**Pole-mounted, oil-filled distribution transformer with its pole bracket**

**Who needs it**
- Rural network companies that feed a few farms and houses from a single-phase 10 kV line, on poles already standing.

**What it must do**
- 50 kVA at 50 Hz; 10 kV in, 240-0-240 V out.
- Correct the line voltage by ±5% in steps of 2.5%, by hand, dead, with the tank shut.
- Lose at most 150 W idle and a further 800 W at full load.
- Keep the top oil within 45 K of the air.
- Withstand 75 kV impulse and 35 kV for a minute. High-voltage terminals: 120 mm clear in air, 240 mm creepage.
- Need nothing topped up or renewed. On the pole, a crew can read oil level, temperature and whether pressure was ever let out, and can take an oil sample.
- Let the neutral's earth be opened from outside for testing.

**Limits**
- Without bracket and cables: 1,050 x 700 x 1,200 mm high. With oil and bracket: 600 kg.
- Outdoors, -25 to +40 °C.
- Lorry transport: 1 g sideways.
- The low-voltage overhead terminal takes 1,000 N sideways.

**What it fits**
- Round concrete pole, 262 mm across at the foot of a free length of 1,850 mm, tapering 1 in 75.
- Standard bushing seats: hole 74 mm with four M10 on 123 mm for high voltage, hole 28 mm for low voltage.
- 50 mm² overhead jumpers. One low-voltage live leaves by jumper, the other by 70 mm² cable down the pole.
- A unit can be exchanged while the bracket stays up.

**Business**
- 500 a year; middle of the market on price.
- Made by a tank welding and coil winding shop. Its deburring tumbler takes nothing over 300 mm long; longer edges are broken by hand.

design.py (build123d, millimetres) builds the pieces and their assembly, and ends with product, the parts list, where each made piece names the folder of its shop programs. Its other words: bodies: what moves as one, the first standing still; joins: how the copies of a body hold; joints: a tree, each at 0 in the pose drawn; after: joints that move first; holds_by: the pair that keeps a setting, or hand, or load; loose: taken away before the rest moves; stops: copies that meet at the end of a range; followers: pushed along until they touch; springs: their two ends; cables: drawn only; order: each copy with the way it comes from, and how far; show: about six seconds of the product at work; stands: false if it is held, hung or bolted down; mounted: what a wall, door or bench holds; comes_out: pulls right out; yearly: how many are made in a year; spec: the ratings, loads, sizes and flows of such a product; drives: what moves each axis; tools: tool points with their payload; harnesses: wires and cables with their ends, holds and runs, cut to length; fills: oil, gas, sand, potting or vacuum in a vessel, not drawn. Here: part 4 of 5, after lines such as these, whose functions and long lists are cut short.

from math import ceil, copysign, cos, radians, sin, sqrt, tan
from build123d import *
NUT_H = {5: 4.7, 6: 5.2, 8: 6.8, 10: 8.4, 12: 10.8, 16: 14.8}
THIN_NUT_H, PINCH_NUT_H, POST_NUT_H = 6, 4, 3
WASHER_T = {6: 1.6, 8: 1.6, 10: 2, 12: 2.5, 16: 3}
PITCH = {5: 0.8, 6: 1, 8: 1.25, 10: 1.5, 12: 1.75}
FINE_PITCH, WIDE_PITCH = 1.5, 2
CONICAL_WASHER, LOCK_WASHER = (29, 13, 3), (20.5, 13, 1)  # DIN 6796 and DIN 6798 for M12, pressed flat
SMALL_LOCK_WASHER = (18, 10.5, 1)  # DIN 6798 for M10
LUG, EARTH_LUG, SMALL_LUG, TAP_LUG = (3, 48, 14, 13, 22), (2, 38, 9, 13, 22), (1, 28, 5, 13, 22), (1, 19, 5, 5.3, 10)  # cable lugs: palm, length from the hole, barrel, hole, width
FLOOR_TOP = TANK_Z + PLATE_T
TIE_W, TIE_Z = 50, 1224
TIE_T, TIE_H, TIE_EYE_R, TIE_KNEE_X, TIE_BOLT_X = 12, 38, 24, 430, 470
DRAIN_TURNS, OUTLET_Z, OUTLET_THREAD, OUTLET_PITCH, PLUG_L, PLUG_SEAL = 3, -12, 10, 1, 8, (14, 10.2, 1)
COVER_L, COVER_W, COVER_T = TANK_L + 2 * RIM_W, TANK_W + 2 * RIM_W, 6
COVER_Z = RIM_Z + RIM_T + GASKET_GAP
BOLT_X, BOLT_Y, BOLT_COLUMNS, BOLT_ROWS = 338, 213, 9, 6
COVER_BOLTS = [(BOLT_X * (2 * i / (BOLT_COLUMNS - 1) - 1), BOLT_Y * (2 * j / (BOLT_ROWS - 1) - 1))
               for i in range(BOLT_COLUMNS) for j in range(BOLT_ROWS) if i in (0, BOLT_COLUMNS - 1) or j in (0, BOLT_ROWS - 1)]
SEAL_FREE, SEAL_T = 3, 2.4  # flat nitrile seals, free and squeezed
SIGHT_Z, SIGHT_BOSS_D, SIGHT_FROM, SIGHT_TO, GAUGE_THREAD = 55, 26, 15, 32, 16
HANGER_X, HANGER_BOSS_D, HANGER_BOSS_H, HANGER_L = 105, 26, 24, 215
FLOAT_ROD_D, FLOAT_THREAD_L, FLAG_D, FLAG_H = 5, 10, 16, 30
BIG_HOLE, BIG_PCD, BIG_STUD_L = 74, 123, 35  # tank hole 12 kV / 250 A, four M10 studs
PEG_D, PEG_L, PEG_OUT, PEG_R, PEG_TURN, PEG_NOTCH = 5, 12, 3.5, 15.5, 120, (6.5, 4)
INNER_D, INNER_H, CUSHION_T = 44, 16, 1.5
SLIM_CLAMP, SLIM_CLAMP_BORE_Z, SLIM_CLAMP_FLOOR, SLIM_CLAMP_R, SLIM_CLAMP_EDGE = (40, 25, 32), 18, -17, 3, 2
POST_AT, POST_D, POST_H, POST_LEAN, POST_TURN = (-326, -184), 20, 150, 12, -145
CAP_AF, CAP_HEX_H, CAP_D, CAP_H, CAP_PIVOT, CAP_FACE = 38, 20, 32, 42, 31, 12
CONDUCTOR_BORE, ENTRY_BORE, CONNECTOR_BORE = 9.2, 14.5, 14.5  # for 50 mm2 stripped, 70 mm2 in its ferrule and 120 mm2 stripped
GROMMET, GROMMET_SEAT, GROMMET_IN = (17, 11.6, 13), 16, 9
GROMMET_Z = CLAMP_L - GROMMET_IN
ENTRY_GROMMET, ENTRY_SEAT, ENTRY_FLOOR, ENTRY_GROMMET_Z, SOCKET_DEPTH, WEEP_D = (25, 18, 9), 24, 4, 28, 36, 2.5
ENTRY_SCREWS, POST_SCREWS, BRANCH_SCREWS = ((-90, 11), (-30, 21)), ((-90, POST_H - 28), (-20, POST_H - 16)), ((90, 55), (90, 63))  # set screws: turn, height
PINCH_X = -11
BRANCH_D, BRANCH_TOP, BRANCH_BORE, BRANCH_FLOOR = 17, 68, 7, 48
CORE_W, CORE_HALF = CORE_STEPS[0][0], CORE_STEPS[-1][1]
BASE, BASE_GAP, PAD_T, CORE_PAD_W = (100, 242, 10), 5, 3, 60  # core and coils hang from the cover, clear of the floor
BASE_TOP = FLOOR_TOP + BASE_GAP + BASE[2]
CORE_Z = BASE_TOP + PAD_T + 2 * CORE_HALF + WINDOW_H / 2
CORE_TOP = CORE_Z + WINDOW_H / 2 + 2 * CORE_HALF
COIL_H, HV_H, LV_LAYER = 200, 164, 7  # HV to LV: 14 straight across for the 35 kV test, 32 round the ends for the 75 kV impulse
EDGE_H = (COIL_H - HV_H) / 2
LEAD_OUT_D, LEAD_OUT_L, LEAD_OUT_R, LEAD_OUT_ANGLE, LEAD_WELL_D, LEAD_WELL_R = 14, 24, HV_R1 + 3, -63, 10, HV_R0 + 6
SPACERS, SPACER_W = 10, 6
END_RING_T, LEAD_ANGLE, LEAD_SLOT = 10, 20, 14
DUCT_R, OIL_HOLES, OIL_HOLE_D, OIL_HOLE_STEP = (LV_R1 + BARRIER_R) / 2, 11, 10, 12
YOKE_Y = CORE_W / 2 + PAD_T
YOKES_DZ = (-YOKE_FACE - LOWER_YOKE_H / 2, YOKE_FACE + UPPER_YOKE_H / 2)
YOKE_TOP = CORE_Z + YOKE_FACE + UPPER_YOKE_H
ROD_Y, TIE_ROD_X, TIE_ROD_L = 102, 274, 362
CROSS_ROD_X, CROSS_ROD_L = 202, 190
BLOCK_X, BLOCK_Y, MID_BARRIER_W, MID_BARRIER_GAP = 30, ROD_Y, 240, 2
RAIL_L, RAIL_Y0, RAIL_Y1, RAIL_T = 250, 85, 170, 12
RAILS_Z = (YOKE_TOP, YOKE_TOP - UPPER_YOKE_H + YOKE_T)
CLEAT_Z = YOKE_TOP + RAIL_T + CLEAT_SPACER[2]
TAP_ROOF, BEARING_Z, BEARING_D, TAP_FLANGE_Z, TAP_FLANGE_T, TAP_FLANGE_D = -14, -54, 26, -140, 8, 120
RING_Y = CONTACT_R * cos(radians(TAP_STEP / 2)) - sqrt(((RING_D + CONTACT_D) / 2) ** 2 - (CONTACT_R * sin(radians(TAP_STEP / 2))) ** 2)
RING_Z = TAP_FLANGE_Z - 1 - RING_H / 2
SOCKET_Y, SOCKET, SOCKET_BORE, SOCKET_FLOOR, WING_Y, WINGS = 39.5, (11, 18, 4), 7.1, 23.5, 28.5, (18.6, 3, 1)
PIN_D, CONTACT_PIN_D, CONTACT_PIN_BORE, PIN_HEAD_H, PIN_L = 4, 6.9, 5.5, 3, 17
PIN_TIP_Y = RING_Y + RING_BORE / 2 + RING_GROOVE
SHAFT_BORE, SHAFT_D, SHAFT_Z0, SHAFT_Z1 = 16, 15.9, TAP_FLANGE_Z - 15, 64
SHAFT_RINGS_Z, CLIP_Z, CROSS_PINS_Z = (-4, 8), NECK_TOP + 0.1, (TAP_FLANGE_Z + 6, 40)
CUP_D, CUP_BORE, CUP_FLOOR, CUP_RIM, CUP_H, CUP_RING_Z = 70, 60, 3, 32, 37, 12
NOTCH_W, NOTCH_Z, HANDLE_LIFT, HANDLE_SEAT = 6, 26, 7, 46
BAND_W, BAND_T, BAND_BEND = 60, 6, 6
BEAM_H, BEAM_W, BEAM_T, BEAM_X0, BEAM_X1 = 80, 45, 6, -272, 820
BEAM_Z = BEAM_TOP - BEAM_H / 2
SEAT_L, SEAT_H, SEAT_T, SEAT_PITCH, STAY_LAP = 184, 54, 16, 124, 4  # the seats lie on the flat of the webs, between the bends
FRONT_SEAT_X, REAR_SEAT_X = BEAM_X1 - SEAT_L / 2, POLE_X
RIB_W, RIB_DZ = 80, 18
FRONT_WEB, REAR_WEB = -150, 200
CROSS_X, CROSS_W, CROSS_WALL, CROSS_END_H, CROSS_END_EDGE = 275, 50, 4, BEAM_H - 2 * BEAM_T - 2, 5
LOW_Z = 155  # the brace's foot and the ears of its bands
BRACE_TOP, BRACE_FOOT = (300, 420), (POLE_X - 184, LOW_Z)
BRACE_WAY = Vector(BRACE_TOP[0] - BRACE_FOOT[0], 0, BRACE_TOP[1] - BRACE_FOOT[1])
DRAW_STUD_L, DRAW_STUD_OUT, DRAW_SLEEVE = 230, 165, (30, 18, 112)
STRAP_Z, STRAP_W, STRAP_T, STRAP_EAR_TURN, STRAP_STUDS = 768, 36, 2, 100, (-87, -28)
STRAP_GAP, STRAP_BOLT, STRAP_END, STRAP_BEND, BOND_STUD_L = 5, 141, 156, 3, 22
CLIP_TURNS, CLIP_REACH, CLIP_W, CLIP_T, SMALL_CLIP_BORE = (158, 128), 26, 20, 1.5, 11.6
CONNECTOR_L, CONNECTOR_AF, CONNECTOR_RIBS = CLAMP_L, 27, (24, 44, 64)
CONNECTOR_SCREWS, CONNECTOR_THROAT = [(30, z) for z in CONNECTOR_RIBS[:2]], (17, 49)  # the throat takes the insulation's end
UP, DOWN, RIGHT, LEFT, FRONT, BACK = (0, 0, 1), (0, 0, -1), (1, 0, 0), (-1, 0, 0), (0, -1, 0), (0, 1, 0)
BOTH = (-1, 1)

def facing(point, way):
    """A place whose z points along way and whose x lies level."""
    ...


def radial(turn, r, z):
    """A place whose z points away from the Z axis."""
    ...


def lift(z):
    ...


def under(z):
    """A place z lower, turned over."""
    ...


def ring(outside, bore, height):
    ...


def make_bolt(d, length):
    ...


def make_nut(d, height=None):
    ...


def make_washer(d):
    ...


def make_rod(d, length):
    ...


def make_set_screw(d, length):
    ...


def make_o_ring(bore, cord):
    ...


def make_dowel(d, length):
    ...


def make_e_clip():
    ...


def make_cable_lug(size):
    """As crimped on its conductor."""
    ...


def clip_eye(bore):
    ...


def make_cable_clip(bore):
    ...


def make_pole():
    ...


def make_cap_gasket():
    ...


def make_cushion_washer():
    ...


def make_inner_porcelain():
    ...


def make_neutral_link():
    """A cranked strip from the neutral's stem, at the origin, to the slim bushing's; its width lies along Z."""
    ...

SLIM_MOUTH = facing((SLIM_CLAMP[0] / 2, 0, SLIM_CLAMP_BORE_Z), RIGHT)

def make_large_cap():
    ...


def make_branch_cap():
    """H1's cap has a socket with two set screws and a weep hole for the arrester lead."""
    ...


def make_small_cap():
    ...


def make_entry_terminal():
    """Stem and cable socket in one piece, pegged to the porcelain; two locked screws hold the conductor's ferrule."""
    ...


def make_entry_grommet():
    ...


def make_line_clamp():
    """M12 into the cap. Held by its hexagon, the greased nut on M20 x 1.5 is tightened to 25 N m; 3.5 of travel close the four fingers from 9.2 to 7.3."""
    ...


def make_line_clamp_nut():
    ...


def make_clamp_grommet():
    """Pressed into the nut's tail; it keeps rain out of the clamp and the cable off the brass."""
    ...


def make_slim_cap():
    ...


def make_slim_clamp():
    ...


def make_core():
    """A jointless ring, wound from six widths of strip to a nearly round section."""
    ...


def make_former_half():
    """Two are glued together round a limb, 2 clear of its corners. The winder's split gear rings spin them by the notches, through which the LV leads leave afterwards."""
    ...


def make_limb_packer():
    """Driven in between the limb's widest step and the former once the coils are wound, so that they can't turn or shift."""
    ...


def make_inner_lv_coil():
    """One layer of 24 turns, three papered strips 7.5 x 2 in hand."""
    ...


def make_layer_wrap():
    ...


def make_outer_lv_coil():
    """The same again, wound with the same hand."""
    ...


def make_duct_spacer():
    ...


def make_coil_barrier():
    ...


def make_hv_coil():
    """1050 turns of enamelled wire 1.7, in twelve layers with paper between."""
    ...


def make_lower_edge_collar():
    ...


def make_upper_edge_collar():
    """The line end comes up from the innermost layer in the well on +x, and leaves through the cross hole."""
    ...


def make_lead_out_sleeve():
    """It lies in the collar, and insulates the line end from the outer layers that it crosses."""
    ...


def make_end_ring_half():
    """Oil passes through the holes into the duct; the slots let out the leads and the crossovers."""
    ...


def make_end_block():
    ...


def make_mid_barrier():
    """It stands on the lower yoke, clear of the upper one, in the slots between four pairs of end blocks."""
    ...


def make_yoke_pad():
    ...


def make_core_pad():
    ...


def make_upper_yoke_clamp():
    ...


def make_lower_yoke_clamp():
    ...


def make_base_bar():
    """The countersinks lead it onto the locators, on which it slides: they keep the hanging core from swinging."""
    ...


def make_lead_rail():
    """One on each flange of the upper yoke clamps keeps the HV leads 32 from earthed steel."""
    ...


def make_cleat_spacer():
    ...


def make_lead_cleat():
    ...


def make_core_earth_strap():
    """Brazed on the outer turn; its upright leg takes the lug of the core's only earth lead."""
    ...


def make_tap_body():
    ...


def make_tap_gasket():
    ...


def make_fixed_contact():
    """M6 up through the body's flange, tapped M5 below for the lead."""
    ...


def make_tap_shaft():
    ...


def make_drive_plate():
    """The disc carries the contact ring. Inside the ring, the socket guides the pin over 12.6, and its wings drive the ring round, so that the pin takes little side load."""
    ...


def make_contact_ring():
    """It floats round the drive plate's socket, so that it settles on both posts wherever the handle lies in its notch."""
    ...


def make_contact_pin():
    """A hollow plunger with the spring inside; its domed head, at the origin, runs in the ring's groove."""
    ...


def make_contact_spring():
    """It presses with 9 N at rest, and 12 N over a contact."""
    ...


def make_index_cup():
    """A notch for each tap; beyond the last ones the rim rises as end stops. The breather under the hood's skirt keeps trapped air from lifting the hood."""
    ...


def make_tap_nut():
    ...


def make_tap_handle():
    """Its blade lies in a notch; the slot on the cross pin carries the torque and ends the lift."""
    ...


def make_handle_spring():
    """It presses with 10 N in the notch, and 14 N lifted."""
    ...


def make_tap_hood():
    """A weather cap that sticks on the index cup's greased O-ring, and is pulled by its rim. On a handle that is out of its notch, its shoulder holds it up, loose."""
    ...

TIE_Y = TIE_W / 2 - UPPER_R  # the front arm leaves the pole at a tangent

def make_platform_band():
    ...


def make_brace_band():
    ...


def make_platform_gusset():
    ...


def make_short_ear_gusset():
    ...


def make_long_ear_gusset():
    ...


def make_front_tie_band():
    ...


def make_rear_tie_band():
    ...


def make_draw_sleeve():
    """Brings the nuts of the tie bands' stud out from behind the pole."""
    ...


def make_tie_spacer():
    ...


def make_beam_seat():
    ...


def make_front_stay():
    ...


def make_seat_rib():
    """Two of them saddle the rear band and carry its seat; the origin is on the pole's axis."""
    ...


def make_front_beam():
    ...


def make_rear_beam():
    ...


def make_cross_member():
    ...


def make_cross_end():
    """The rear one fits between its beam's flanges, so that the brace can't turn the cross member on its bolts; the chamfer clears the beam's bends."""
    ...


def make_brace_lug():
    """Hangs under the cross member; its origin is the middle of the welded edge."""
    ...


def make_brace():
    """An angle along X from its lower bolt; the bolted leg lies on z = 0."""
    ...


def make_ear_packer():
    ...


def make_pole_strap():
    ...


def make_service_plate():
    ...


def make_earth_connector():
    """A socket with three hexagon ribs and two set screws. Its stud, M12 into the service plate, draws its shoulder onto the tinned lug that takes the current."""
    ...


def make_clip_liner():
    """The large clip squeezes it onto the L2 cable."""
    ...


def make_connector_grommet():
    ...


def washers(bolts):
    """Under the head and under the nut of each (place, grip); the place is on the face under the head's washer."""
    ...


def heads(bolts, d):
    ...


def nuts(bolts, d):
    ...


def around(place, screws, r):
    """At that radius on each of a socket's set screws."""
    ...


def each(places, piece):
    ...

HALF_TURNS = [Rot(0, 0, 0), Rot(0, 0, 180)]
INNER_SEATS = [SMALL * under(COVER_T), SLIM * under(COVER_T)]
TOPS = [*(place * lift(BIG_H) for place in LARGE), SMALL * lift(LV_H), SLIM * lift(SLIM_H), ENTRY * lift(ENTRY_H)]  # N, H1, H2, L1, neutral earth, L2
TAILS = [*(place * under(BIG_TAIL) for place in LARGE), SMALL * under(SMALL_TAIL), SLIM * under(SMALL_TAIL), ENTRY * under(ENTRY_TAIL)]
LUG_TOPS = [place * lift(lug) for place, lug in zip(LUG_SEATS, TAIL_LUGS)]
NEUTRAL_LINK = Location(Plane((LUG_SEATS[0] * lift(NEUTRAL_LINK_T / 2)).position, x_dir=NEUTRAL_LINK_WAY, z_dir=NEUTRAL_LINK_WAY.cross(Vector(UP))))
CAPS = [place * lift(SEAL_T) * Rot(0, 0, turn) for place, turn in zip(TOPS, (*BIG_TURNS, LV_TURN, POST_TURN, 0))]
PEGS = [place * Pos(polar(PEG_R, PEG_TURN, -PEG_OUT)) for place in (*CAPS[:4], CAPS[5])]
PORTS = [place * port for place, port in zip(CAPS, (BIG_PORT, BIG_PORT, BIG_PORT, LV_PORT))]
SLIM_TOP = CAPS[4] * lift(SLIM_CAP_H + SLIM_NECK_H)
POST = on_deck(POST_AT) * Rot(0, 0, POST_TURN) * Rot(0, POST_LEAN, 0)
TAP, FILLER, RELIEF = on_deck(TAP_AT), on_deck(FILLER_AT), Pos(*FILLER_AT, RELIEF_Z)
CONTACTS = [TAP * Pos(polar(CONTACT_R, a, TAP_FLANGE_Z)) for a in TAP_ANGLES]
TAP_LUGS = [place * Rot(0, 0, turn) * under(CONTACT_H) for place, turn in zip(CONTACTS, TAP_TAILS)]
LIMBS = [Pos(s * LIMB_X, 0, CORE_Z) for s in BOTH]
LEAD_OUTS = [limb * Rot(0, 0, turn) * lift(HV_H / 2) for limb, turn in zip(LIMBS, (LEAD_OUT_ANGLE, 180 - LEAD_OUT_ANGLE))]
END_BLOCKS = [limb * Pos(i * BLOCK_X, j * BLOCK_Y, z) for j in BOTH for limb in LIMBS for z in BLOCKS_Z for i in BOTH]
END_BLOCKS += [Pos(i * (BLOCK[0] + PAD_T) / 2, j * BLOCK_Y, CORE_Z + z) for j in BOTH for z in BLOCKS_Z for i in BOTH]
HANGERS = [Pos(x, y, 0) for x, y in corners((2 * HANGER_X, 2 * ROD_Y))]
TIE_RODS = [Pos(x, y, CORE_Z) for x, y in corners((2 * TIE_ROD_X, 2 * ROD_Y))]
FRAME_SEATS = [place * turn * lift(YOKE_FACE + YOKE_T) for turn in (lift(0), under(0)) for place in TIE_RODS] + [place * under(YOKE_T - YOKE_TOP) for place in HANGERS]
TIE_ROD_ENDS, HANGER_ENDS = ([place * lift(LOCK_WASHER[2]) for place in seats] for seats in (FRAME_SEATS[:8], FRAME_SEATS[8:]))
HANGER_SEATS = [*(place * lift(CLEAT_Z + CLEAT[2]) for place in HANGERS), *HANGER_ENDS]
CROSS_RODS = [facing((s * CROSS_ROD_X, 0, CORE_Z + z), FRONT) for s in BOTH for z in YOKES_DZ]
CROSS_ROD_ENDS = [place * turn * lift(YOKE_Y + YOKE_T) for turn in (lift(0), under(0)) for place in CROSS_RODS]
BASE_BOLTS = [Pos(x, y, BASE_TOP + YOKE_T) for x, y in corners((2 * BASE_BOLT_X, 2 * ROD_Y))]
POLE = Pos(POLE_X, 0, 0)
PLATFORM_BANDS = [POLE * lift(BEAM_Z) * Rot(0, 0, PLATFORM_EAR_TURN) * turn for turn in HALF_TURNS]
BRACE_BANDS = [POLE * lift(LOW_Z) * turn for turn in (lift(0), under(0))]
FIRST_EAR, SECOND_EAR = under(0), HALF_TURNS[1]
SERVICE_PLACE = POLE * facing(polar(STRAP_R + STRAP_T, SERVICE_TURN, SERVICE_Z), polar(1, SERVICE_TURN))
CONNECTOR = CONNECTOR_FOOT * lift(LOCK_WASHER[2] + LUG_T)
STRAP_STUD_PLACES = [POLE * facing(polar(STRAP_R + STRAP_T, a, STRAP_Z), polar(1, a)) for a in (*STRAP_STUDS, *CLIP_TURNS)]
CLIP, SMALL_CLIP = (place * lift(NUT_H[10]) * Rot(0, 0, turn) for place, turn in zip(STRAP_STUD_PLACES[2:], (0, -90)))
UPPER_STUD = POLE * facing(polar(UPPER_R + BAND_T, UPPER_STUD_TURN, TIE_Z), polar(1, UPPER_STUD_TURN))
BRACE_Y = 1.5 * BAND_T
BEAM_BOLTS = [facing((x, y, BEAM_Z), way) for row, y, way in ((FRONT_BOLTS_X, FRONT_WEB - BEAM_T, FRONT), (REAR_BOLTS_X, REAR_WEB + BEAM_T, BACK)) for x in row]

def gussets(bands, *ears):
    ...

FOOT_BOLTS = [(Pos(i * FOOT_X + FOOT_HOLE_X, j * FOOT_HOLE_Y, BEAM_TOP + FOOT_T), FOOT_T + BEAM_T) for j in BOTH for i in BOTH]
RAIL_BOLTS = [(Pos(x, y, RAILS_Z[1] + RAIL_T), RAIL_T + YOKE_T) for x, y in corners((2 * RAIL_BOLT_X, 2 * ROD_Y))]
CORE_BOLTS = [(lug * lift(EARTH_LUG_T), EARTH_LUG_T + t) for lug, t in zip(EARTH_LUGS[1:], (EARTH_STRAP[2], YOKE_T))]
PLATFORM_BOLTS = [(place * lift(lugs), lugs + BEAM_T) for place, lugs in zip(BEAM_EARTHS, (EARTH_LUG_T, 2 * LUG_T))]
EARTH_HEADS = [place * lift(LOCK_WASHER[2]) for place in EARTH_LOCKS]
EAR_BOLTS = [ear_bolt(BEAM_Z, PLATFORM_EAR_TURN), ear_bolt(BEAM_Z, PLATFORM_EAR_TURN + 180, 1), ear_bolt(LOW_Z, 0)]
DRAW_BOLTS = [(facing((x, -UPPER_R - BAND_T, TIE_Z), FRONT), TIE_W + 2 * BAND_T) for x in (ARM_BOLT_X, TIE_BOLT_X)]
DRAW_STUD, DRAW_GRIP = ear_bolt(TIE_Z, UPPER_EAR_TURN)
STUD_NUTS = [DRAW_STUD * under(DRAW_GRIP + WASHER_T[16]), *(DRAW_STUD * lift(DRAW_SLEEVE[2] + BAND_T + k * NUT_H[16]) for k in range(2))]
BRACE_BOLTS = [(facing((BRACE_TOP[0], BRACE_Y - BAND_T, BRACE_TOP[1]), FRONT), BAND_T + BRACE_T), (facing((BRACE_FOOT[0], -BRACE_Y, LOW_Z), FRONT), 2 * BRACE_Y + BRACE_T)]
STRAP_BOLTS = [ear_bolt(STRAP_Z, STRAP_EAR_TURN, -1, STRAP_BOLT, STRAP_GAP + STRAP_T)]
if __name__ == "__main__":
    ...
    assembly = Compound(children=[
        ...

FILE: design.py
        NEUTRAL_LINK * make_neutral_link(),  # Neutral link-1
        *each(INNER_SEATS, make_cushion_washer()),  # Cushion washer
        *each([place * lift(CUSHION_T) for place in INNER_SEATS], make_inner_porcelain()),  # Inner porcelain
        *each(TAILS, make_washer(12)),  # Stem washer
        *each([place * lift(WASHER_T[12]) for place in TAILS], make_nut(12, THIN_NUT_H)),  # Stem nut
        *each(LUG_TOPS, ring(*CONICAL_WASHER)),  # Conical washer
        *each([place * lift(CONICAL_WASHER[2]) for place in LUG_TOPS], make_nut(12)),  # Terminal nut
        *each(TOPS, make_cap_gasket()),  # Cap gasket
        *each([CAPS[0], CAPS[2]], make_large_cap()),  # Large cap
        CAPS[1] * make_branch_cap(),  # Branch cap-1
        CAPS[3] * make_small_cap(),  # Small cap-1
        CAPS[4] * make_slim_cap(),  # Slim cap-1
        CAPS[5] * make_entry_terminal(),  # Entry terminal-1
        CAPS[5] * lift(ENTRY_GROMMET_Z) * make_entry_grommet(),  # Entry grommet-1
        *each(around(CAPS[5], ENTRY_SCREWS, ENTRY_BORE / 2 + 20), make_set_screw(8, 20)),  # Entry screw
        *each(around(CAPS[5], ENTRY_SCREWS, CAP_AF / 2), make_nut(8, PINCH_NUT_H)),  # Entry lock nut
        *each(PEGS, make_dowel(PEG_D, PEG_L)),  # Cap peg
        *each(PORTS[:3], make_line_clamp()),  # Line clamp
        *each(PORTS[:3], make_line_clamp_nut()),  # Line clamp nut
        PORTS[3] * make_line_clamp(),  # Brass line clamp-1
        PORTS[3] * make_line_clamp_nut(),  # Brass line clamp nut-1
        *each([*(place * lift(GROMMET_Z) for place in PORTS), SLIM_TOP * SLIM_MOUTH * lift(-GROMMET_IN), POST * lift(POST_H - GROMMET_IN)], make_clamp_grommet()),  # Clamp grommet
        *each(around(CAPS[1], BRANCH_SCREWS, BRANCH_BORE / 2 + 6), make_set_screw(5, 6)),  # Branch screw
        SLIM_TOP * make_slim_clamp(),  # Slim clamp-1
        SLIM_TOP * Pos(PINCH_X, 0, SLIM_CLAMP_BORE_Z + CONDUCTOR_BORE / 2 + 16) * make_bolt(8, 16),  # Pinch bolt-1
        SLIM_TOP * Pos(PINCH_X, 0, SLIM_CLAMP[2]) * make_nut(8, PINCH_NUT_H),  # Pinch lock nut-1

        lift(CORE_Z) * make_core(),  # Core-1
        *each([limb * turn for turn in HALF_TURNS[::-1] for limb in LIMBS], make_former_half()),  # Former half

        *each([limb * facing((0, j * CORE_W / 2, 0), (0, j, 0)) for j in BOTH for limb in LIMBS], make_limb_packer()),  # Limb packer
        *each([limb * lift(-COIL_H / 2) for limb in LIMBS], make_inner_lv_coil()),  # Inner LV coil
        *each([limb * lift(-COIL_H / 2) for limb in LIMBS], make_layer_wrap()),  # Layer wrap
        *each([limb * lift(-COIL_H / 2) for limb in LIMBS], make_outer_lv_coil()),  # Outer LV coil
        *each([limb * Rot(0, 0, 360 * k / SPACERS) * facing((DUCT_R, SPACER_W / 2, 0), FRONT) for limb in LIMBS for k in range(SPACERS)], make_duct_spacer()),  # Duct spacer
        *each([limb * lift(-COIL_H / 2) for limb in LIMBS], make_coil_barrier()),  # Coil barrier
        *each([limb * lift(-HV_H / 2) for limb in LIMBS], make_hv_coil()),  # HV coil
        *each([limb * lift(-COIL_H / 2) for limb in LIMBS], make_lower_edge_collar()),  # Lower edge collar
        *each(LEAD_OUTS, make_upper_edge_collar()),  # Upper edge collar
        *each([place * radial(0, LEAD_OUT_R - LEAD_OUT_L / 2, EDGE_H / 2) for place in LEAD_OUTS], make_lead_out_sleeve()),  # Lead out sleeve
        *each([limb * lift(z) * turn for turn in HALF_TURNS[::-1] for limb in LIMBS for z in (-COIL_H / 2 - END_RING_T, COIL_H / 2)], make_end_ring_half()),  # End ring half
        *each(END_BLOCKS, make_end_block()),  # End block
        facing((-PAD_T / 2, 0, CORE_Z - MID_BARRIER_GAP / 2), RIGHT) * make_mid_barrier(),  # Mid barrier-1
        *each([facing((0, j * CORE_W / 2, CORE_Z + k * YOKES_DZ[1]), (0, j, 0)) for j in BOTH for k in BOTH], make_yoke_pad()),  # Yoke pad
        *each([turn * Pos(0, YOKE_Y, CORE_Z + YOKES_DZ[1]) for turn in HALF_TURNS[::-1]], make_upper_yoke_clamp()),  # Upper yoke clamp
        *each([turn * Pos(0, YOKE_Y, CORE_Z + YOKES_DZ[0]) * Rot(0, 180, 0) for turn in HALF_TURNS[::-1]], make_lower_yoke_clamp()),  # Lower yoke clamp
        *each([place * lift(CROSS_ROD_L / 2) for place in CROSS_RODS], make_rod(12, CROSS_ROD_L)),  # Cross rod
        *each(CROSS_ROD_ENDS, make_washer(12)),  # Cross rod washer
        *each([place * lift(WASHER_T[12]) for place in CROSS_ROD_ENDS], make_nut(12)),  # Cross rod nut
        *each([place * lift(TIE_ROD_L / 2) for place in TIE_RODS], make_rod(12, TIE_ROD_L)),  # Tie rod
        *each(FRAME_SEATS, ring(*LOCK_WASHER)),  # Frame lock washer
        *each(TIE_ROD_ENDS, make_washer(12)),  # Tie rod washer
        *each([place * lift(WASHER_T[12]) for place in TIE_ROD_ENDS], make_nut(12)),  # Tie rod nut
        *each([place * lift(WASHER_T[12] + NUT_H[12]) for place in TIE_ROD_ENDS], make_nut(12, THIN_NUT_H)),  # Tie rod lock nut
        lift(FLOOR_TOP + BASE_GAP) * make_base_bar(),  # Base bar-1
        lift(BASE_TOP) * make_core_pad(),  # Core pad-1
        *each(BASE_BOLTS, make_washer(10)),  # Base washer
        *each([place * lift(WASHER_T[10]) for place in BASE_BOLTS], ring(*SMALL_LOCK_WASHER)),  # Base lock washer
        *each([place * lift(WASHER_T[10] + SMALL_LOCK_WASHER[2]) for place in BASE_BOLTS], make_bolt(10, 20)),  # Base bolt
        lift(CORE_TOP) * Rot(0, 0, 180) * make_core_earth_strap(),  # Core earth strap-1
        *each(EARTH_HEADS[2:4], make_bolt(12, 30)),  # Core earth bolt
        *each(washers(CORE_BOLTS), make_washer(12)),  # Core earth washer
        *each(nuts(CORE_BOLTS, 12), make_nut(12)),  # Core earth nut
        *each([lift(z) * turn for z in RAILS_Z for turn in HALF_TURNS[::-1]], make_lead_rail()),  # Lead rail
        *each(heads(RAIL_BOLTS, 8), make_bolt(8, 30)),  # Rail bolt
        *each(washers(RAIL_BOLTS), make_washer(8)),  # Rail washer
        *each(nuts(RAIL_BOLTS, 8), make_nut(8)),  # Rail nut
        *each([place * lift(YOKE_TOP + RAIL_T) for place in HANGERS], make_cleat_spacer()),  # Cleat spacer
        *each([Pos(s * HANGER_X, 0, CLEAT_Z) for s in BOTH], make_lead_cleat()),  # Lead cleat
        *each([place * lift(COVER_Z - 2) for place in HANGERS], make_rod(12, HANGER_L)),  # Hanger
        *each([place * lift(COVER_Z - HANGER_BOSS_H - THIN_NUT_H) for place in HANGERS], make_nut(12, THIN_NUT_H)),  # Hanger lock nut
        *each(HANGER_SEATS, make_washer(12)),  # Hanger washer
        *each([place * lift(WASHER_T[12]) for place in HANGER_SEATS], make_nut(12)),  # Hanger nut

        TAP * make_tap_body(),  # Tap body-1
        TAP * lift(-COVER_T - SEAL_T) * make_tap_gasket(),  # Tap gasket-1
        *each(CONTACTS, make_fixed_contact()),  # Fixed contact
        *each([place * lift(TAP_FLANGE_T) for place in CONTACTS], make_washer(6)),  # Contact washer
        *each([place * lift(TAP_FLANGE_T + WASHER_T[6]) for place in CONTACTS], make_nut(6)),  # Contact nut
        *each(TAP_LUGS, make_cable_lug(TAP_LUG)),  # Tap lug
        *each([place * lift(TAP_LUG[0]) for place in TAP_LUGS], make_bolt(5, 10)),  # Contact screw
        TAP * make_tap_shaft(),  # Tap shaft-1
        *each([TAP * lift(z) for z in SHAFT_RINGS_Z], make_o_ring(12, 2.5)),  # Shaft O-ring
        TAP * lift(CLIP_Z) * make_e_clip(),  # Shaft clip-1
        *each([TAP * facing((-14, 0, z), RIGHT) for z in CROSS_PINS_Z], make_dowel(PIN_D, 28)),  # Cross pin
        TAP * make_drive_plate(),  # Drive plate-1
        TAP * Pos(0, RING_Y, RING_Z) * make_contact_ring(),  # Contact ring-1
        TAP * facing((0, PIN_TIP_Y, RING_Z), FRONT) * make_contact_pin(),  # Contact pin-1
        TAP * facing((0, SOCKET_FLOOR, RING_Z), BACK) * make_contact_spring(),  # Contact spring-1
        TAP * make_index_cup(),  # Index cup-1
        TAP * lift(CUP_FLOOR) * make_tap_nut(),  # Tap nut-1
        TAP * make_tap_handle(),  # Tap handle-1
        TAP * lift(HANDLE_SEAT) * make_handle_spring(),  # Handle spring-1
        TAP * lift(SHAFT_Z1) * ring(22, 6.6, 2),  # Handle washer-1
        TAP * lift(SHAFT_Z1 + 2) * make_bolt(6, 16),  # Handle bolt-1
        TAP * lift(CUP_RING_Z) * make_o_ring(CUP_D - 4, 2.5),  # Hood O-ring-1
        TAP * make_tap_hood(),  # Tap hood-1

        POLE * make_pole(),  # Pole-1
        *each(PLATFORM_BANDS, make_platform_band()),  # Platform band
        *each(gussets(PLATFORM_BANDS, FIRST_EAR, SECOND_EAR), make_platform_gusset()),  # Platform gusset
        *each([facing((x, y, BEAM_Z), FRONT) for x, y in ((FRONT_SEAT_X, FRONT_WEB + SEAT_T), (REAR_SEAT_X, REAR_WEB))], make_beam_seat()),  # Beam seat
        facing((BEAM_X1, (FRONT_WEB + STAY_LAP) / 2, BEAM_Z), RIGHT) * make_front_stay(),  # Front stay-1
        *each([POLE * lift(BEAM_Z + s * RIB_DZ) for s in BOTH], make_seat_rib()),  # Seat rib
        Pos(0, FRONT_WEB, BEAM_Z) * make_front_beam(),  # Front beam-1
        Pos(0, REAR_WEB + BEAM_T, BEAM_Z) * make_rear_beam(),  # Rear beam-1
        *each(BEAM_BOLTS, make_washer(16)),  # Beam washer
        *each([place * lift(WASHER_T[16]) for place in BEAM_BOLTS], make_bolt(16, 25)),  # Beam bolt
        *each(EARTH_HEADS[5:7], make_bolt(12, 35)),  # Platform earth bolt
        *each(washers(PLATFORM_BOLTS), make_washer(12)),  # Platform earth washer
        *each(nuts(PLATFORM_BOLTS, 12), make_nut(12)),  # Platform earth nut
        facing((CROSS_X, FRONT_WEB + SEAT_T, BEAM_Z), BACK) * make_cross_member(),  # Cross member-1
        *each([facing((CROSS_X, y, BEAM_Z), way) for y, way in ((FRONT_WEB + SEAT_T, FRONT), (REAR_WEB - SEAT_T, BACK))], make_cross_end()),  # Cross end
        facing((CROSS_X, BRACE_Y, BEAM_Z - CROSS_W / 2), FRONT) * make_brace_lug(),  # Brace lug-1
        Location(Plane((BRACE_FOOT[0], BRACE_Y, LOW_Z), x_dir=BRACE_WAY, z_dir=BACK)) * make_brace(),  # Brace-1
        *each(BRACE_BANDS, make_brace_band()),  # Brace band
        *each(gussets(BRACE_BANDS, FIRST_EAR), make_short_ear_gusset()),  # Short ear gusset
        *each(gussets(BRACE_BANDS, SECOND_EAR), make_long_ear_gusset()),  # Long ear gusset
        *each([facing((BRACE_FOOT[0], BAND_T / 2, LOW_Z), FRONT), DRAW_STUD * lift(DRAW_SLEEVE[2])], make_ear_packer()),  # Ear packer
        POLE * lift(TIE_Z) * make_front_tie_band(),  # Front tie band-1
        POLE * lift(TIE_Z) * make_rear_tie_band(),  # Rear tie band-1
        *each([facing((TIE_BOLT_X, TIE_Y + s * TIE_T / 2, TIE_Z), (0, s, 0)) for s in BOTH], make_tie_spacer()),  # Tie spacer
        *each(heads(EAR_BOLTS, 16), make_bolt(16, 60)),  # Ear bolt
        *each(washers(EAR_BOLTS), make_washer(16)),  # Ear washer
        *each(nuts(EAR_BOLTS, 16), make_nut(16)),  # Ear nut
        *each(heads(DRAW_BOLTS, 16), make_bolt(16, 90)),  # Draw bolt
        *each(washers(DRAW_BOLTS), make_washer(16)),  # Draw washer
        *each(nuts(DRAW_BOLTS, 16), make_nut(16)),  # Draw nut
        DRAW_STUD * lift(DRAW_STUD_OUT) * make_rod(16, DRAW_STUD_L),  # Draw stud-1
        DRAW_STUD * make_draw_sleeve(),  # Draw sleeve-1
        DRAW_STUD * under(DRAW_GRIP) * make_washer(16),  # Stud washer-1
        *each(STUD_NUTS, make_nut(16)),  # Stud nut
        *each(heads(BRACE_BOLTS, 16), make_bolt(16, 50)),  # Brace bolt
        *each(washers(BRACE_BOLTS), make_washer(16)),  # Brace washer
        *each(nuts(BRACE_BOLTS, 16), make_nut(16)),  # Brace nut
        *each(heads(FOOT_BOLTS, 16), make_bolt(16, 45)),  # Foot bolt
        *each(washers(FOOT_BOLTS), make_washer(16)),  # Foot washer
        *each(nuts(FOOT_BOLTS, 16), make_nut(16)),  # Foot nut
        POLE * lift(STRAP_Z) * make_pole_strap(),  # Pole strap-1
        *each(heads(STRAP_BOLTS, 10), make_bolt(10, 35)),  # Strap bolt
        *each(washers(STRAP_BOLTS), make_washer(10)),  # Strap washer
        *each(nuts(STRAP_BOLTS, 10), make_nut(10)),  # Strap nut
        *each([place * lift(BOND_STUD_L) for place in (*STRAP_STUD_PLACES, UPPER_STUD)], make_rod(10, BOND_STUD_L)),  # Bond stud
        CLIP * make_cable_clip(ENTRY_SEAT),  # Large cable clip-1
        CLIP * clip_eye(ENTRY_SEAT) * lift(-CLIP_W / 2) * make_clip_liner(),  # Clip liner-1
        SMALL_CLIP * make_cable_clip(SMALL_CLIP_BORE),  # Small cable clip-1
        *each([*STRAP_STUD_PLACES, CLIP * lift(2 * CLIP_T), SMALL_CLIP * lift(2 * CLIP_T), UPPER_STUD], make_nut(10)),  # Bond nut
        SERVICE_PLACE * make_service_plate(),  # Service plate-1
        CONNECTOR * make_earth_connector(),  # Earth connector-1
        CONNECTOR * lift(GROMMET_Z) * make_connector_grommet(),  # Connector grommet-1
        *each(around(CONNECTOR, CONNECTOR_SCREWS, CONNECTOR_BORE / 2 + 12), make_set_screw(8, 12)),  # Connector screw
        *each(around(CONNECTOR, CONNECTOR_SCREWS, CONNECTOR_AF / 2), make_nut(8, PINCH_NUT_H)),  # Connector lock nut
    ])


# ================================================================ Product
def n(name, *numbers):
    return [f"{name}-{k}" for k in numbers]


def run(name, last, first=1):
    return n(name, *range(first, last + 1))


def thread(male, d, pitch, z0, z1, place=Location()):
    return {"male": male, "d": d, "pitch": pitch, "from": spot(place, z0), "to": spot(place, z1)}


def spot(place, z=0, x=0, y=0):
    return [round(v, 3) for v in (place * Pos(x, y, z)).position]


def way_of(place):
    return [round(v, 5) for v in Plane(place).z_dir]


GREY, GALVANISED, BROWN = "#848e91 paint", "zinc steel", "#2a1a19 glaze"
S235, DC01, BRASS, NBR = "mild steel S235", "steel DC01", "brass C360", "rubber NBR"
MADE = [
    (S235, GREY, ["Tank floor", "Pan half", "Collar half", "Rim", "Long fin rod", "End fin rod", "Fin guard", "Foot", "Foot lug", "Tie lug", "Entry tube", "Entry flange", "Sign rail",
                  "Plate holder", "Locator", "Drain boss", "Cover", "Lifting lug", "Hanger boss", "Hand hole ring", "Hand hole lid", "Filler pipe", "Sight boss",
                  "Thermometer pocket", "Long pan rib", "End pan rib", "Entry plate", "Lower entry rib", "Upper entry rib"]),
    ("stainless steel 304", GREY, ["Earth post"]),
    (DC01, GREY, ["Long fin wall", "End fin wall", "Entry fin wall", "Corner post"]),
    ("stainless steel 304", "stainless steel", ["Earth tab", "Earth pad", "Gasket stop", "Lid stop", "Relief spring", "Handle spring"]),
    ("aluminium 5052-H32", "white paint", ["Sign", "Rating plate", "Label"]),
    (NBR, "black rubber", ["Cover gasket", "Hand hole gasket", "Filler gasket", "Flange gasket", "Small gasket", "Entry gasket", "Cap gasket", "Tap gasket"]),
    (BRASS, "nickel", ["Drain valve body"]),
    (BRASS, "brass", ["Drain spindle", "Filler cap", "Relief valve body", "Relief plunger", "Relief retainer", "Large stem", "Neutral stem", "Small stem", "Slim stem",
                      "Lead coupler", "Large cap", "Branch cap", "Small cap", "Slim cap", "Entry terminal", "Brass line clamp", "Brass line clamp nut", "Contact pin", "Tap nut", "Earth connector",
                      "Float guide", "Entry gland"]),
    (BRASS, "tin", ["Line clamp", "Line clamp nut", "Slim clamp"]),
    ("rubber EPDM", "black rubber", ["Clamp grommet", "Connector grommet", "Entry grommet", "Clip liner"]),
    (BRASS, "silver", ["Fixed contact"]),
    ("phosphor bronze", "silver", ["Contact ring"]),
    ("PP", "black plastic", ["Signal cap"]),
    ("aluminium A356", "aluminium", ["Flange half"]),
    ("aluminium 6061-T6", "aluminium", ["Index cup", "Tap hood", "Float rod"]),
    ("acetal (POM)", "blue plastic", ["Level flag"]),
    ("porcelain", BROWN, ["Large porcelain", "Small porcelain", "Inner porcelain"]),
    ("porcelain", "#5a4630 glaze", ["Entry porcelain"]),
    ("porcelain", "#cfccc4 glaze", ["Slim porcelain"]),
    ("grain-oriented electrical steel", "dark grey", ["Core"]),
    ("copper winding", "copper", ["Inner LV coil", "Outer LV coil", "HV coil"]),
    ("copper ETP", "copper", ["Core earth strap"]),
    ("copper ETP", "tin", ["Cover link", "Neutral link"]),
    ("insulation winding", "#c19a5b plastic", ["Layer wrap", "Coil barrier", "Lower edge collar", "Upper edge collar", "Lead out sleeve", "Entry liner"]),
    ("pressboard", "#c19a5b plastic", ["Cushion washer", "Flange cushion", "Entry cushion", "Former half", "Duct spacer", "Limb packer", "Mid barrier", "Yoke pad", "Core pad"]),
    ("laminated pressboard", "#b0864a plastic", ["End ring half", "End block", "Lead rail", "Lead cleat", "Cleat spacer"]),
    (S235, "#d9d6cc paint", ["Upper yoke clamp", "Lower yoke clamp", "Base bar"]),
    ("BMC", "#7a2f22 plastic", ["Tap body", "Drive plate", "Tap handle"]),
    ("G10 laminate", "#b9b56a plastic", ["Tap shaft"]),
    ("spring steel", "steel", ["Contact spring"]),
    (S235, "#8f8b84 zinc", ["Platform band", "Beam seat", "Front stay", "Seat rib", "Front beam", "Rear beam", "Cross member", "Cross end", "Brace lug", "Brace",
                             "Brace band", "Ear packer", "Platform gusset", "Short ear gusset", "Long ear gusset"]),
    (S235, GALVANISED, ["Front tie band", "Rear tie band", "Draw sleeve", "Tie spacer", "Pole strap", "Service plate"]),
]
BOUGHT = {
    "ISO7045 M3x4": ["Plate screw"], "ISO7045 M4x6": ["Sign screw"],
    "ISO4026 M5x6": ["Branch screw"], "ISO4026 M6x10": ["Post screw"], "ISO4026 M8x12": ["Connector screw"], "ISO4026 M8x20": ["Entry screw"],
    "ISO4017 M5x10": ["Contact screw"], "ISO4017 M6x10": ["Drain stop screw"], "ISO4017 M6x16": ["Handle bolt"], "ISO4017 M6x25": ["Gland bolt"],
    "ISO4017 M8x16": ["Lid bolt", "Pinch bolt"], "ISO4017 M8x30": ["Rail bolt"],
    "ISO4017 M10x20": ["Base bolt"], "ISO4017 M10x35": ["Strap bolt"], "ISO4017 M10x40": ["Cover bolt"],
    "ISO4017 M12x20": ["Earth bolt"], "ISO4017 M12x30": ["Tab bolt", "Core earth bolt"], "ISO4017 M12x35": ["Platform earth bolt"],
    "ISO4017 M16x25": ["Beam bolt"], "ISO4017 M16x30": ["Lug bolt"], "ISO4017 M16x45": ["Foot bolt"], "ISO4017 M16x50": ["Brace bolt"],
    "ISO4017 M16x60": ["Ear bolt"], "ISO4017 M16x90": ["Draw bolt"],
    "ISO4032 M5": ["Float nut"], "ISO4032 M6": ["Contact nut"], "ISO4032 M8": ["Rail nut"], "ISO4032 M10": ["Cover nut", "Flange nut", "Strap nut", "Bond nut"],
    "ISO4032 M12": ["Tab nut", "Terminal nut", "Cross rod nut", "Tie rod nut", "Hanger nut", "Core earth nut", "Platform earth nut"],
    "ISO4035 M6": ["Post lock nut"], "ISO4035 M8": ["Pinch lock nut", "Entry lock nut", "Connector lock nut"], "ISO4035 M12": ["Stem nut", "Tie rod lock nut", "Hanger lock nut", "Guide nut"],
    "ISO4032 M16": ["Lug nut", "Ear nut", "Draw nut", "Stud nut", "Brace nut", "Foot nut"],
    "ISO7089 M6": ["Contact washer", "Gland washer"], "ISO7089 M8": ["Rail washer"], "ISO7089 M10": ["Cover washer", "Flange washer", "Base washer", "Strap washer"],
    "ISO7089 M12": ["Tab washer", "Stem washer", "Cross rod washer", "Tie rod washer", "Hanger washer", "Core earth washer", "Platform earth washer"],
    "ISO7089 M16": ["Lug washer", "Beam washer", "Ear washer", "Draw washer", "Stud washer", "Brace washer", "Foot washer"],
    f"ROD M10x{BOND_STUD_L}": ["Bond stud"], f"ROD M10x{BIG_STUD_L}": ["Flange stud"], f"ROD M16x{DRAW_STUD_L}": ["Draw stud"],
    f"ROD M12x{HANGER_L}": ["Hanger"], f"ROD M12x{CROSS_ROD_L}": ["Cross rod"], f"ROD M12x{TIE_ROD_L}": ["Tie rod"],
    "ORING 9x2": ["Relief O-ring"], "ORING 12x2.5": ["Shaft O-ring"], "ORING 13x2.5": ["Drain O-ring"], "ORING 66x2.5": ["Hood O-ring"],
    "DIN6799 12": ["Shaft clip"],
}
pieces = {name: {"folder": name.lower().replace(" ", "_"), "material": material, "finish": finish} for material, finish, names in MADE for name in names}
pieces |= {name: {"bought": standard} for standard, names in BOUGHT.items() for name in names}
pieces |= {name: pieces[name] | {"material": BRASS, "finish": "brass"} for name in ("Stem washer", "Stem nut", "Terminal nut", "Contact screw")}  # they carry current
pieces |= {name: pieces[name] | {"material": "stainless steel 304", "finish": "stainless steel"}  # out of doors in brass or on copper
           for name in ("Branch screw", "Post screw", "Post lock nut", "Entry screw", "Entry lock nut", "Connector screw", "Connector lock nut", "Gland bolt", "Gland washer", "Drain stop screw")}
pieces |= {
    "Drain plug": {"bought": "screw plug DIN 910 M10 x 1", "material": BRASS, "finish": "brass", "grams": 13, "threads": [thread(True, OUTLET_THREAD, OUTLET_PITCH, 0, -PLUG_L)]},
    "Plug washer": {"bought": "copper sealing washer 10 x 14 x 1", "material": "copper", "finish": "copper", "grams": 0.7},
    "Frame lock washer": {"bought": "serrated lock washer DIN 6798 for M12, spring steel", "material": "spring steel", "finish": "steel", "grams": 1.5},
    "Drain washer": {"bought": "copper sealing washer 20 x 26 x 1.5", "material": "copper", "finish": "copper", "grams": 3},
    "Relief washer": {"bought": "copper sealing washer 13 x 18 x 1.5", "material": "copper", "finish": "copper", "grams": 1.5},
    "Conical washer": {"bought": "conical spring washer DIN 6796 for M12", "material": "spring steel", "finish": "blackened steel", "grams": 12},
    "Earth lock washer": {"bought": "serrated lock washer DIN 6798 for M12", "material": "stainless steel 304", "finish": "stainless steel", "grams": 1.5},
    "Base lock washer": {"bought": "serrated lock washer DIN 6798 for M10", "material": "spring steel", "finish": "blackened steel", "grams": 1.2},
    "Cable lug": {"bought": "tube cable lug 50 mm2, hole 13", "material": "copper", "finish": "tin", "grams": 45},
    "Earth lug": {"bought": "tube cable lug 16 mm2, hole 13", "material": "copper", "finish": "tin", "grams": 14},
    "Small lug": {"bought": "ring cable lug 2.5 mm2, hole 13", "material": "copper", "finish": "tin", "grams": 5},
    "Tap lug": {"bought": "ring cable lug 2.5 mm2, hole 5.3", "material": "copper", "finish": "tin", "grams": 2},
    "Large cable clip": {"bought": "P-clip 24", "material": "stainless steel 304", "finish": "stainless steel", "grams": 34},
    "Small cable clip": {"bought": "P-clip 12", "material": "stainless steel 304", "finish": "stainless steel", "grams": 24},
    "Cross pin": {"bought": "spring pin ISO 8752 4 x 28", "material": "stainless steel 420", "finish": "stainless steel", "grams": 2},
    "Cap peg": {"bought": "spring pin ISO 8752 5 x 12", "material": "stainless steel 420", "finish": "stainless steel", "grams": 1.2},
    "Handle washer": {"bought": "large washer 6.6 x 22 x 2", "material": "stainless steel 304", "finish": "stainless steel", "grams": 6},
    "Pull ring": {"bought": "split ring 24 x 1.6", "material": "stainless steel 304", "finish": "stainless steel", "grams": 1.2},
    "Sight glass": {"bought": "oil sight glass M16 x 1.5 with seal", "material": "brass C360", "finish": "brass", "grams": 30, "threads": [thread(True, GAUGE_THREAD, FINE_PITCH, 0, -10)]},
    "Thermometer": {"bought": "bimetal dial thermometer 63, 0 to 120 C", "material": "stainless steel 304", "finish": "stainless steel", "grams": 150,
                    "threads": [thread(True, GAUGE_THREAD, FINE_PITCH, 0, -12)]},
    "Float": {"bought": "hollow float 50 x 36 with M5 insert", "material": "PA6", "finish": "black plastic", "grams": 16,
              "threads": [thread(False, FLOAT_ROD_D, PITCH[FLOAT_ROD_D], 0, -FLOAT_THREAD_L - 2)]},
    # The pole belongs to the line; the bands only hold on to it.
    "Pole": {"bought": "spun concrete pole, taper 1 in 75", "material": "concrete", "finish": "#b9aea3 paint", "grams": 129000, "prop": True},
}


def joined(how, one, others):
    return [[other, one, how] for other in others]


LINE_CAPS = ("Large cap-1", "Branch cap-1", "Large cap-2", "Small cap-1", "Entry terminal-1")
CLAMPS, CLAMP_NUTS = ([*run(name, 3), f"Brass {name.lower()}-1"] for name in ("Line clamp", "Line clamp nut"))
BIG_STEMS = ("Neutral stem-1", *run("Large stem", 2))
LV_LAYERS = ("Inner LV coil", "Layer wrap", "Outer LV coil")
EDGE_COLLARS = [f"{end} edge collar-{k}" for k in (1, 2) for end in ("Lower", "Upper")]

# Tank, cover and bracket are MAG welded, the studs arc stud welded; glue is the resin of the coil paper and the adhesive of pressboard and labels.
# Threads under the cover, the handle's bolt, the branch screws, the drain's stop screw and the relief retainer are set with oil-proof thread lock, unless they have a lock nut or a locking washer.
# The ear bolts are tightened to 24 N m on the brace bands and 18 N m on the platform bands, which then hold three times their load by friction.
joins = [
    *joined("weld", "Tank floor-1", [*run("Pan half", 2), *run("Foot", 2), *run("Locator", 2), "Drain boss-1"]),
    *joined("weld", "Pan half-1", ["Pan half-2", "Long fin wall-1", "End fin wall-1", "Plate holder-1", "Long pan rib-1", "End pan rib-1"]),
    *joined("weld", "Pan half-2", ["Long fin wall-2", *run("Entry fin wall", 2), "Entry plate-1", "Earth pad-1", "Long pan rib-2", "End pan rib-2"]),
    *[[end, long, "weld"] for end in run("End pan rib", 2) for long in run("Long pan rib", 2)],
    *joined("weld", "Collar half-1", ["Collar half-2", "Long fin wall-1", "End fin wall-1", "Entry fin wall-1", "Entry plate-1", "Rim-1", "Tie lug-1"]),
    *joined("weld", "Collar half-2", ["Long fin wall-2", "End fin wall-1", "Entry fin wall-2", "Entry plate-1", "Rim-1"]),
    *joined("weld", "Long fin wall-1", [*n("Corner post", 1, 3), *n("Long fin rod", 1, 2), *run("Sign rail", 2)]),
    *joined("weld", "Long fin wall-2", [*n("Corner post", 2, 4), *n("Long fin rod", 3, 4)]),
    *joined("weld", "End fin wall-1", [*n("Corner post", 1, 2), "End fin rod-1", "Fin guard-1", *run("Earth tab", 2)]),
    *[join for k in (1, 2) for join in joined("weld", f"Entry fin wall-{k}", [f"Corner post-{k + 2}", "End fin rod-2", "Fin guard-2", "Entry plate-1"])],
    *joined("weld", "Entry plate-1", ["Entry tube-1", "Lower entry rib-1", "Upper entry rib-1"]),
    *joined("weld", "Lower entry rib-1", ["Entry tube-1", "Fin guard-2"]), *joined("weld", "Upper entry rib-1", ["Entry tube-1", "End fin rod-2"]), ["Entry liner-1", "Entry tube-1", "glue"],
    # The seams of pan and collar run on across the ends of the corner posts
    ["Entry flange-1", "Entry tube-1", "weld"], ["Tie lug-1", "Rim-1", "weld"],
    *joined("weld", "Foot-1", n("Foot lug", 1, 3)), *joined("weld", "Foot-2", n("Foot lug", 2, 4)),
    ["Label-1", "Long fin wall-1", "glue"], ["Label-2", "Entry fin wall-1", "glue"],
    *joined("weld", "Cover-1", [*run("Lifting lug", 2), *run("Hanger boss", 4), *run("Flange stud", 12), "Hand hole ring-1", "Filler pipe-1", "Thermometer pocket-1", "Earth post-1"]),
    ["Sight boss-1", "Filler pipe-1", "weld"],
    ["Pull ring-1", "Relief plunger-1", "linked"], *[[f"Flange cushion-{k}", f"Flange half-{k}", "glue"] for k in range(1, 7)],
    *[[f"Cap peg-{k}", cap, "press"] for k, cap in enumerate(LINE_CAPS, 1)],
    *[[f"Clamp grommet-{k}", seat, "press"] for k, seat in enumerate([*CLAMP_NUTS, "Slim clamp-1", "Earth post-1"], 1)],
    ["Connector grommet-1", "Earth connector-1", "press"], ["Entry grommet-1", "Entry terminal-1", "press"], ["Clip liner-1", "Large cable clip-1", "press"],
    *[[f"Former half-{k}", f"Former half-{k + 2}", "glue"] for k in (1, 2)], *[[f"Former half-{k + 1}", f"Inner LV coil-{k % 2 + 1}", "glue"] for k in range(4)],
    *[[f"{inner}-{k}", f"{outer}-{k}", "glue"] for k in (1, 2) for inner, outer in (*zip(LV_LAYERS, LV_LAYERS[1:]), ("Coil barrier", "HV coil"))],
    *[[f"Limb packer-{k + 1}", other, "glue"] for k in range(4) for other in ("Core-1", f"Former half-{k + 1}")],  # after winding
    *[[f"Duct spacer-{k + 1}", f"{name}-{k // SPACERS + 1}", "glue"] for k in range(2 * SPACERS) for name in ("Outer LV coil", "Coil barrier")],
    *[[collar, f"{name}-{k // 2 + 1}", "glue"] for k, collar in enumerate(EDGE_COLLARS) for name in ("HV coil", "Coil barrier")],
    *[[f"Lead out sleeve-{k}", f"Upper edge collar-{k}", "glue"] for k in (1, 2)],
    *[[f"End ring half-{k + 1}", EDGE_COLLARS[k % 4], "glue"] for k in range(8)],
    *[[f"End block-{k + 1}", f"End ring half-{k // 2 + 1}", "glue"] for k in range(16)], *joined("glue", "Mid barrier-1", run("End block", 24, 17)),
    *joined("glue", "Core-1", [*run("Yoke pad", 4), "Core pad-1", "Mid barrier-1"]),
    *[[f"Yoke pad-{k}", clamp, "glue"] for k, clamp in enumerate(("Lower yoke clamp-1", "Upper yoke clamp-1", "Lower yoke clamp-2", "Upper yoke clamp-2"), 1)],
    ["Core earth strap-1", "Core-1", "solder"],  # a silver braze by torch
    *joined("press", "Tap shaft-1", run("Cross pin", 2)),
    ["Contact ring-1", "Contact pin-1", "snap"],
    *joined("weld", "Platform band-1", ["Beam seat-1", "Front stay-1"]), ["Front stay-1", "Beam seat-1", "weld"],
    *joined("weld", "Platform band-2", run("Seat rib", 2)), *joined("weld", "Beam seat-2", run("Seat rib", 2)),
    *[[f"Platform gusset-{k + 1}", f"Platform band-{k // 4 + 1}", "weld"] for k in range(8)],
    *[[f"{ear} ear gusset-{k + 1}", f"Brace band-{k // 2 + 1}", "weld"] for ear in ("Short", "Long") for k in range(4)],

    *joined("weld", "Cross member-1", [*run("Cross end", 2), "Brace lug-1"]),
    *joined("weld", "Pole strap-1", ["Service plate-1", *run("Bond stud", 4)]), ["Bond stud-5", "Front tie band-1", "weld"],
    *joined("clamp", "Pole-1", [*run("Platform band", 2), *run("Brace band", 2), "Front tie band-1", "Rear tie band-1", "Pole strap-1"]),
]


def put(copies, way=None, travel=60, **more):
    step = {"put": [copies] if isinstance(copies, str) else copies, **more}
    return step | {"from": list(way), "travel": travel} if way is not None else step


def led(copies, *moves):
    """Put in along several straight moves (way, length), given from its place outward."""
    return put(copies, path=[list(Vector(way) * length) for way, length in moves])


def group(name, *steps):
    return {"group": name, "steps": list(steps)}


def against(way):
    return [-v for v in way]


def bolt_up(name, bolts, numbers, locks=()):
    """Washer, lock washer if it has one, and bolt from the head's side; washer and nut from the other."""
    way = way_of(bolts[numbers[0] - 1][0])
    under_head = [put(copies, way, 20) for copies in (n(f"{name} washer", *numbers), n("Earth lock washer", *locks)) if copies]
    return [*under_head, put(n(f"{name} bolt", *numbers), way, 120),
            put(n(f"{name} washer", *(k + len(bolts) for k in numbers)), against(way), 70), put(n(f"{name} nut", *numbers), against(way), 70)]


def in_channels(name, first, way, length):
    """Four like parts inside the yoke clamps: along their rods, then out between the flanges."""
    return [led(n(name, first + k, first + k + 2), (way, length), (side, 120)) for k, side in enumerate((FRONT, BACK))]


def round_rim(name, first, way, length):
    """One for each cover bolt, brought in over the fins of its own side."""
    sides = [(0, y / BOLT_Y, 0) if abs(y) == BOLT_Y else (x / BOLT_X, 0, 0) for x, y in COVER_BOLTS]
    return [led([f"{name}-{k}" for k, its in enumerate(sides, first) if its == side], (way, length), (side, 130)) for side in (FRONT, BACK, LEFT, RIGHT)]


def small_bushing(name, k, cap):
    return [put(f"Small gasket-{k}", UP), put(f"{name} porcelain-1", UP, 260), put(f"Cushion washer-{k}", DOWN), put(f"Inner porcelain-{k}", DOWN),
            put(f"{name} stem-1", UP, 260), put(f"Cap gasket-{k + 3}", UP), put(cap, UP), put(f"Stem washer-{k + 3}", DOWN), put(f"Stem nut-{k + 3}", DOWN)]


def set_screws(place, screws, *names):
    return [put(f"{name}-{k}", way_of(seat), 30) for k, seat in enumerate(around(place, screws, 0), 1) for name in names]


tank_steps = [
    put("Tank floor-1"), put(run("Locator", 2), UP), put("Drain boss-1", DOWN), put(run("Foot", 2), DOWN),
    put(n("Foot lug", 1, 2), FRONT), put(n("Foot lug", 3, 4), BACK),
    put("Pan half-1", UP), put("Pan half-2", BACK), put("Plate holder-1", FRONT), put("Earth pad-1", RIGHT), put(run("Long pan rib", 2), UP), put(run("End pan rib", 2), UP),
    put("@entry wall", UP), put(run("Corner post", 4), UP, 520),
    put("End fin wall-1", LEFT), put("Long fin wall-1", FRONT), put("Long fin wall-2", BACK),
    put("Collar half-1", UP), put("Collar half-2", UP), put("Rim-1", UP),
    put([*n("Long fin rod", 1, 2), *run("Sign rail", 2)], FRONT), put(n("Long fin rod", 3, 4), BACK),
    put(run("Earth tab", 2), LEFT), put(["End fin rod-1", "Fin guard-1"], LEFT, 160), put(["End fin rod-2", "Fin guard-2"], RIGHT, 200), put("Tie lug-1", FRONT, 200),
    put("Drain washer-1", DOWN, 100), put("Drain valve body-1", DOWN, 100), put("@drain spindle", DOWN, 100),
    *[put(copy, BACK, 40) for copy in ("Drain stop screw-1", "Plug washer-1", "Drain plug-1")], put("Entry liner-1", LEFT, 150),
]
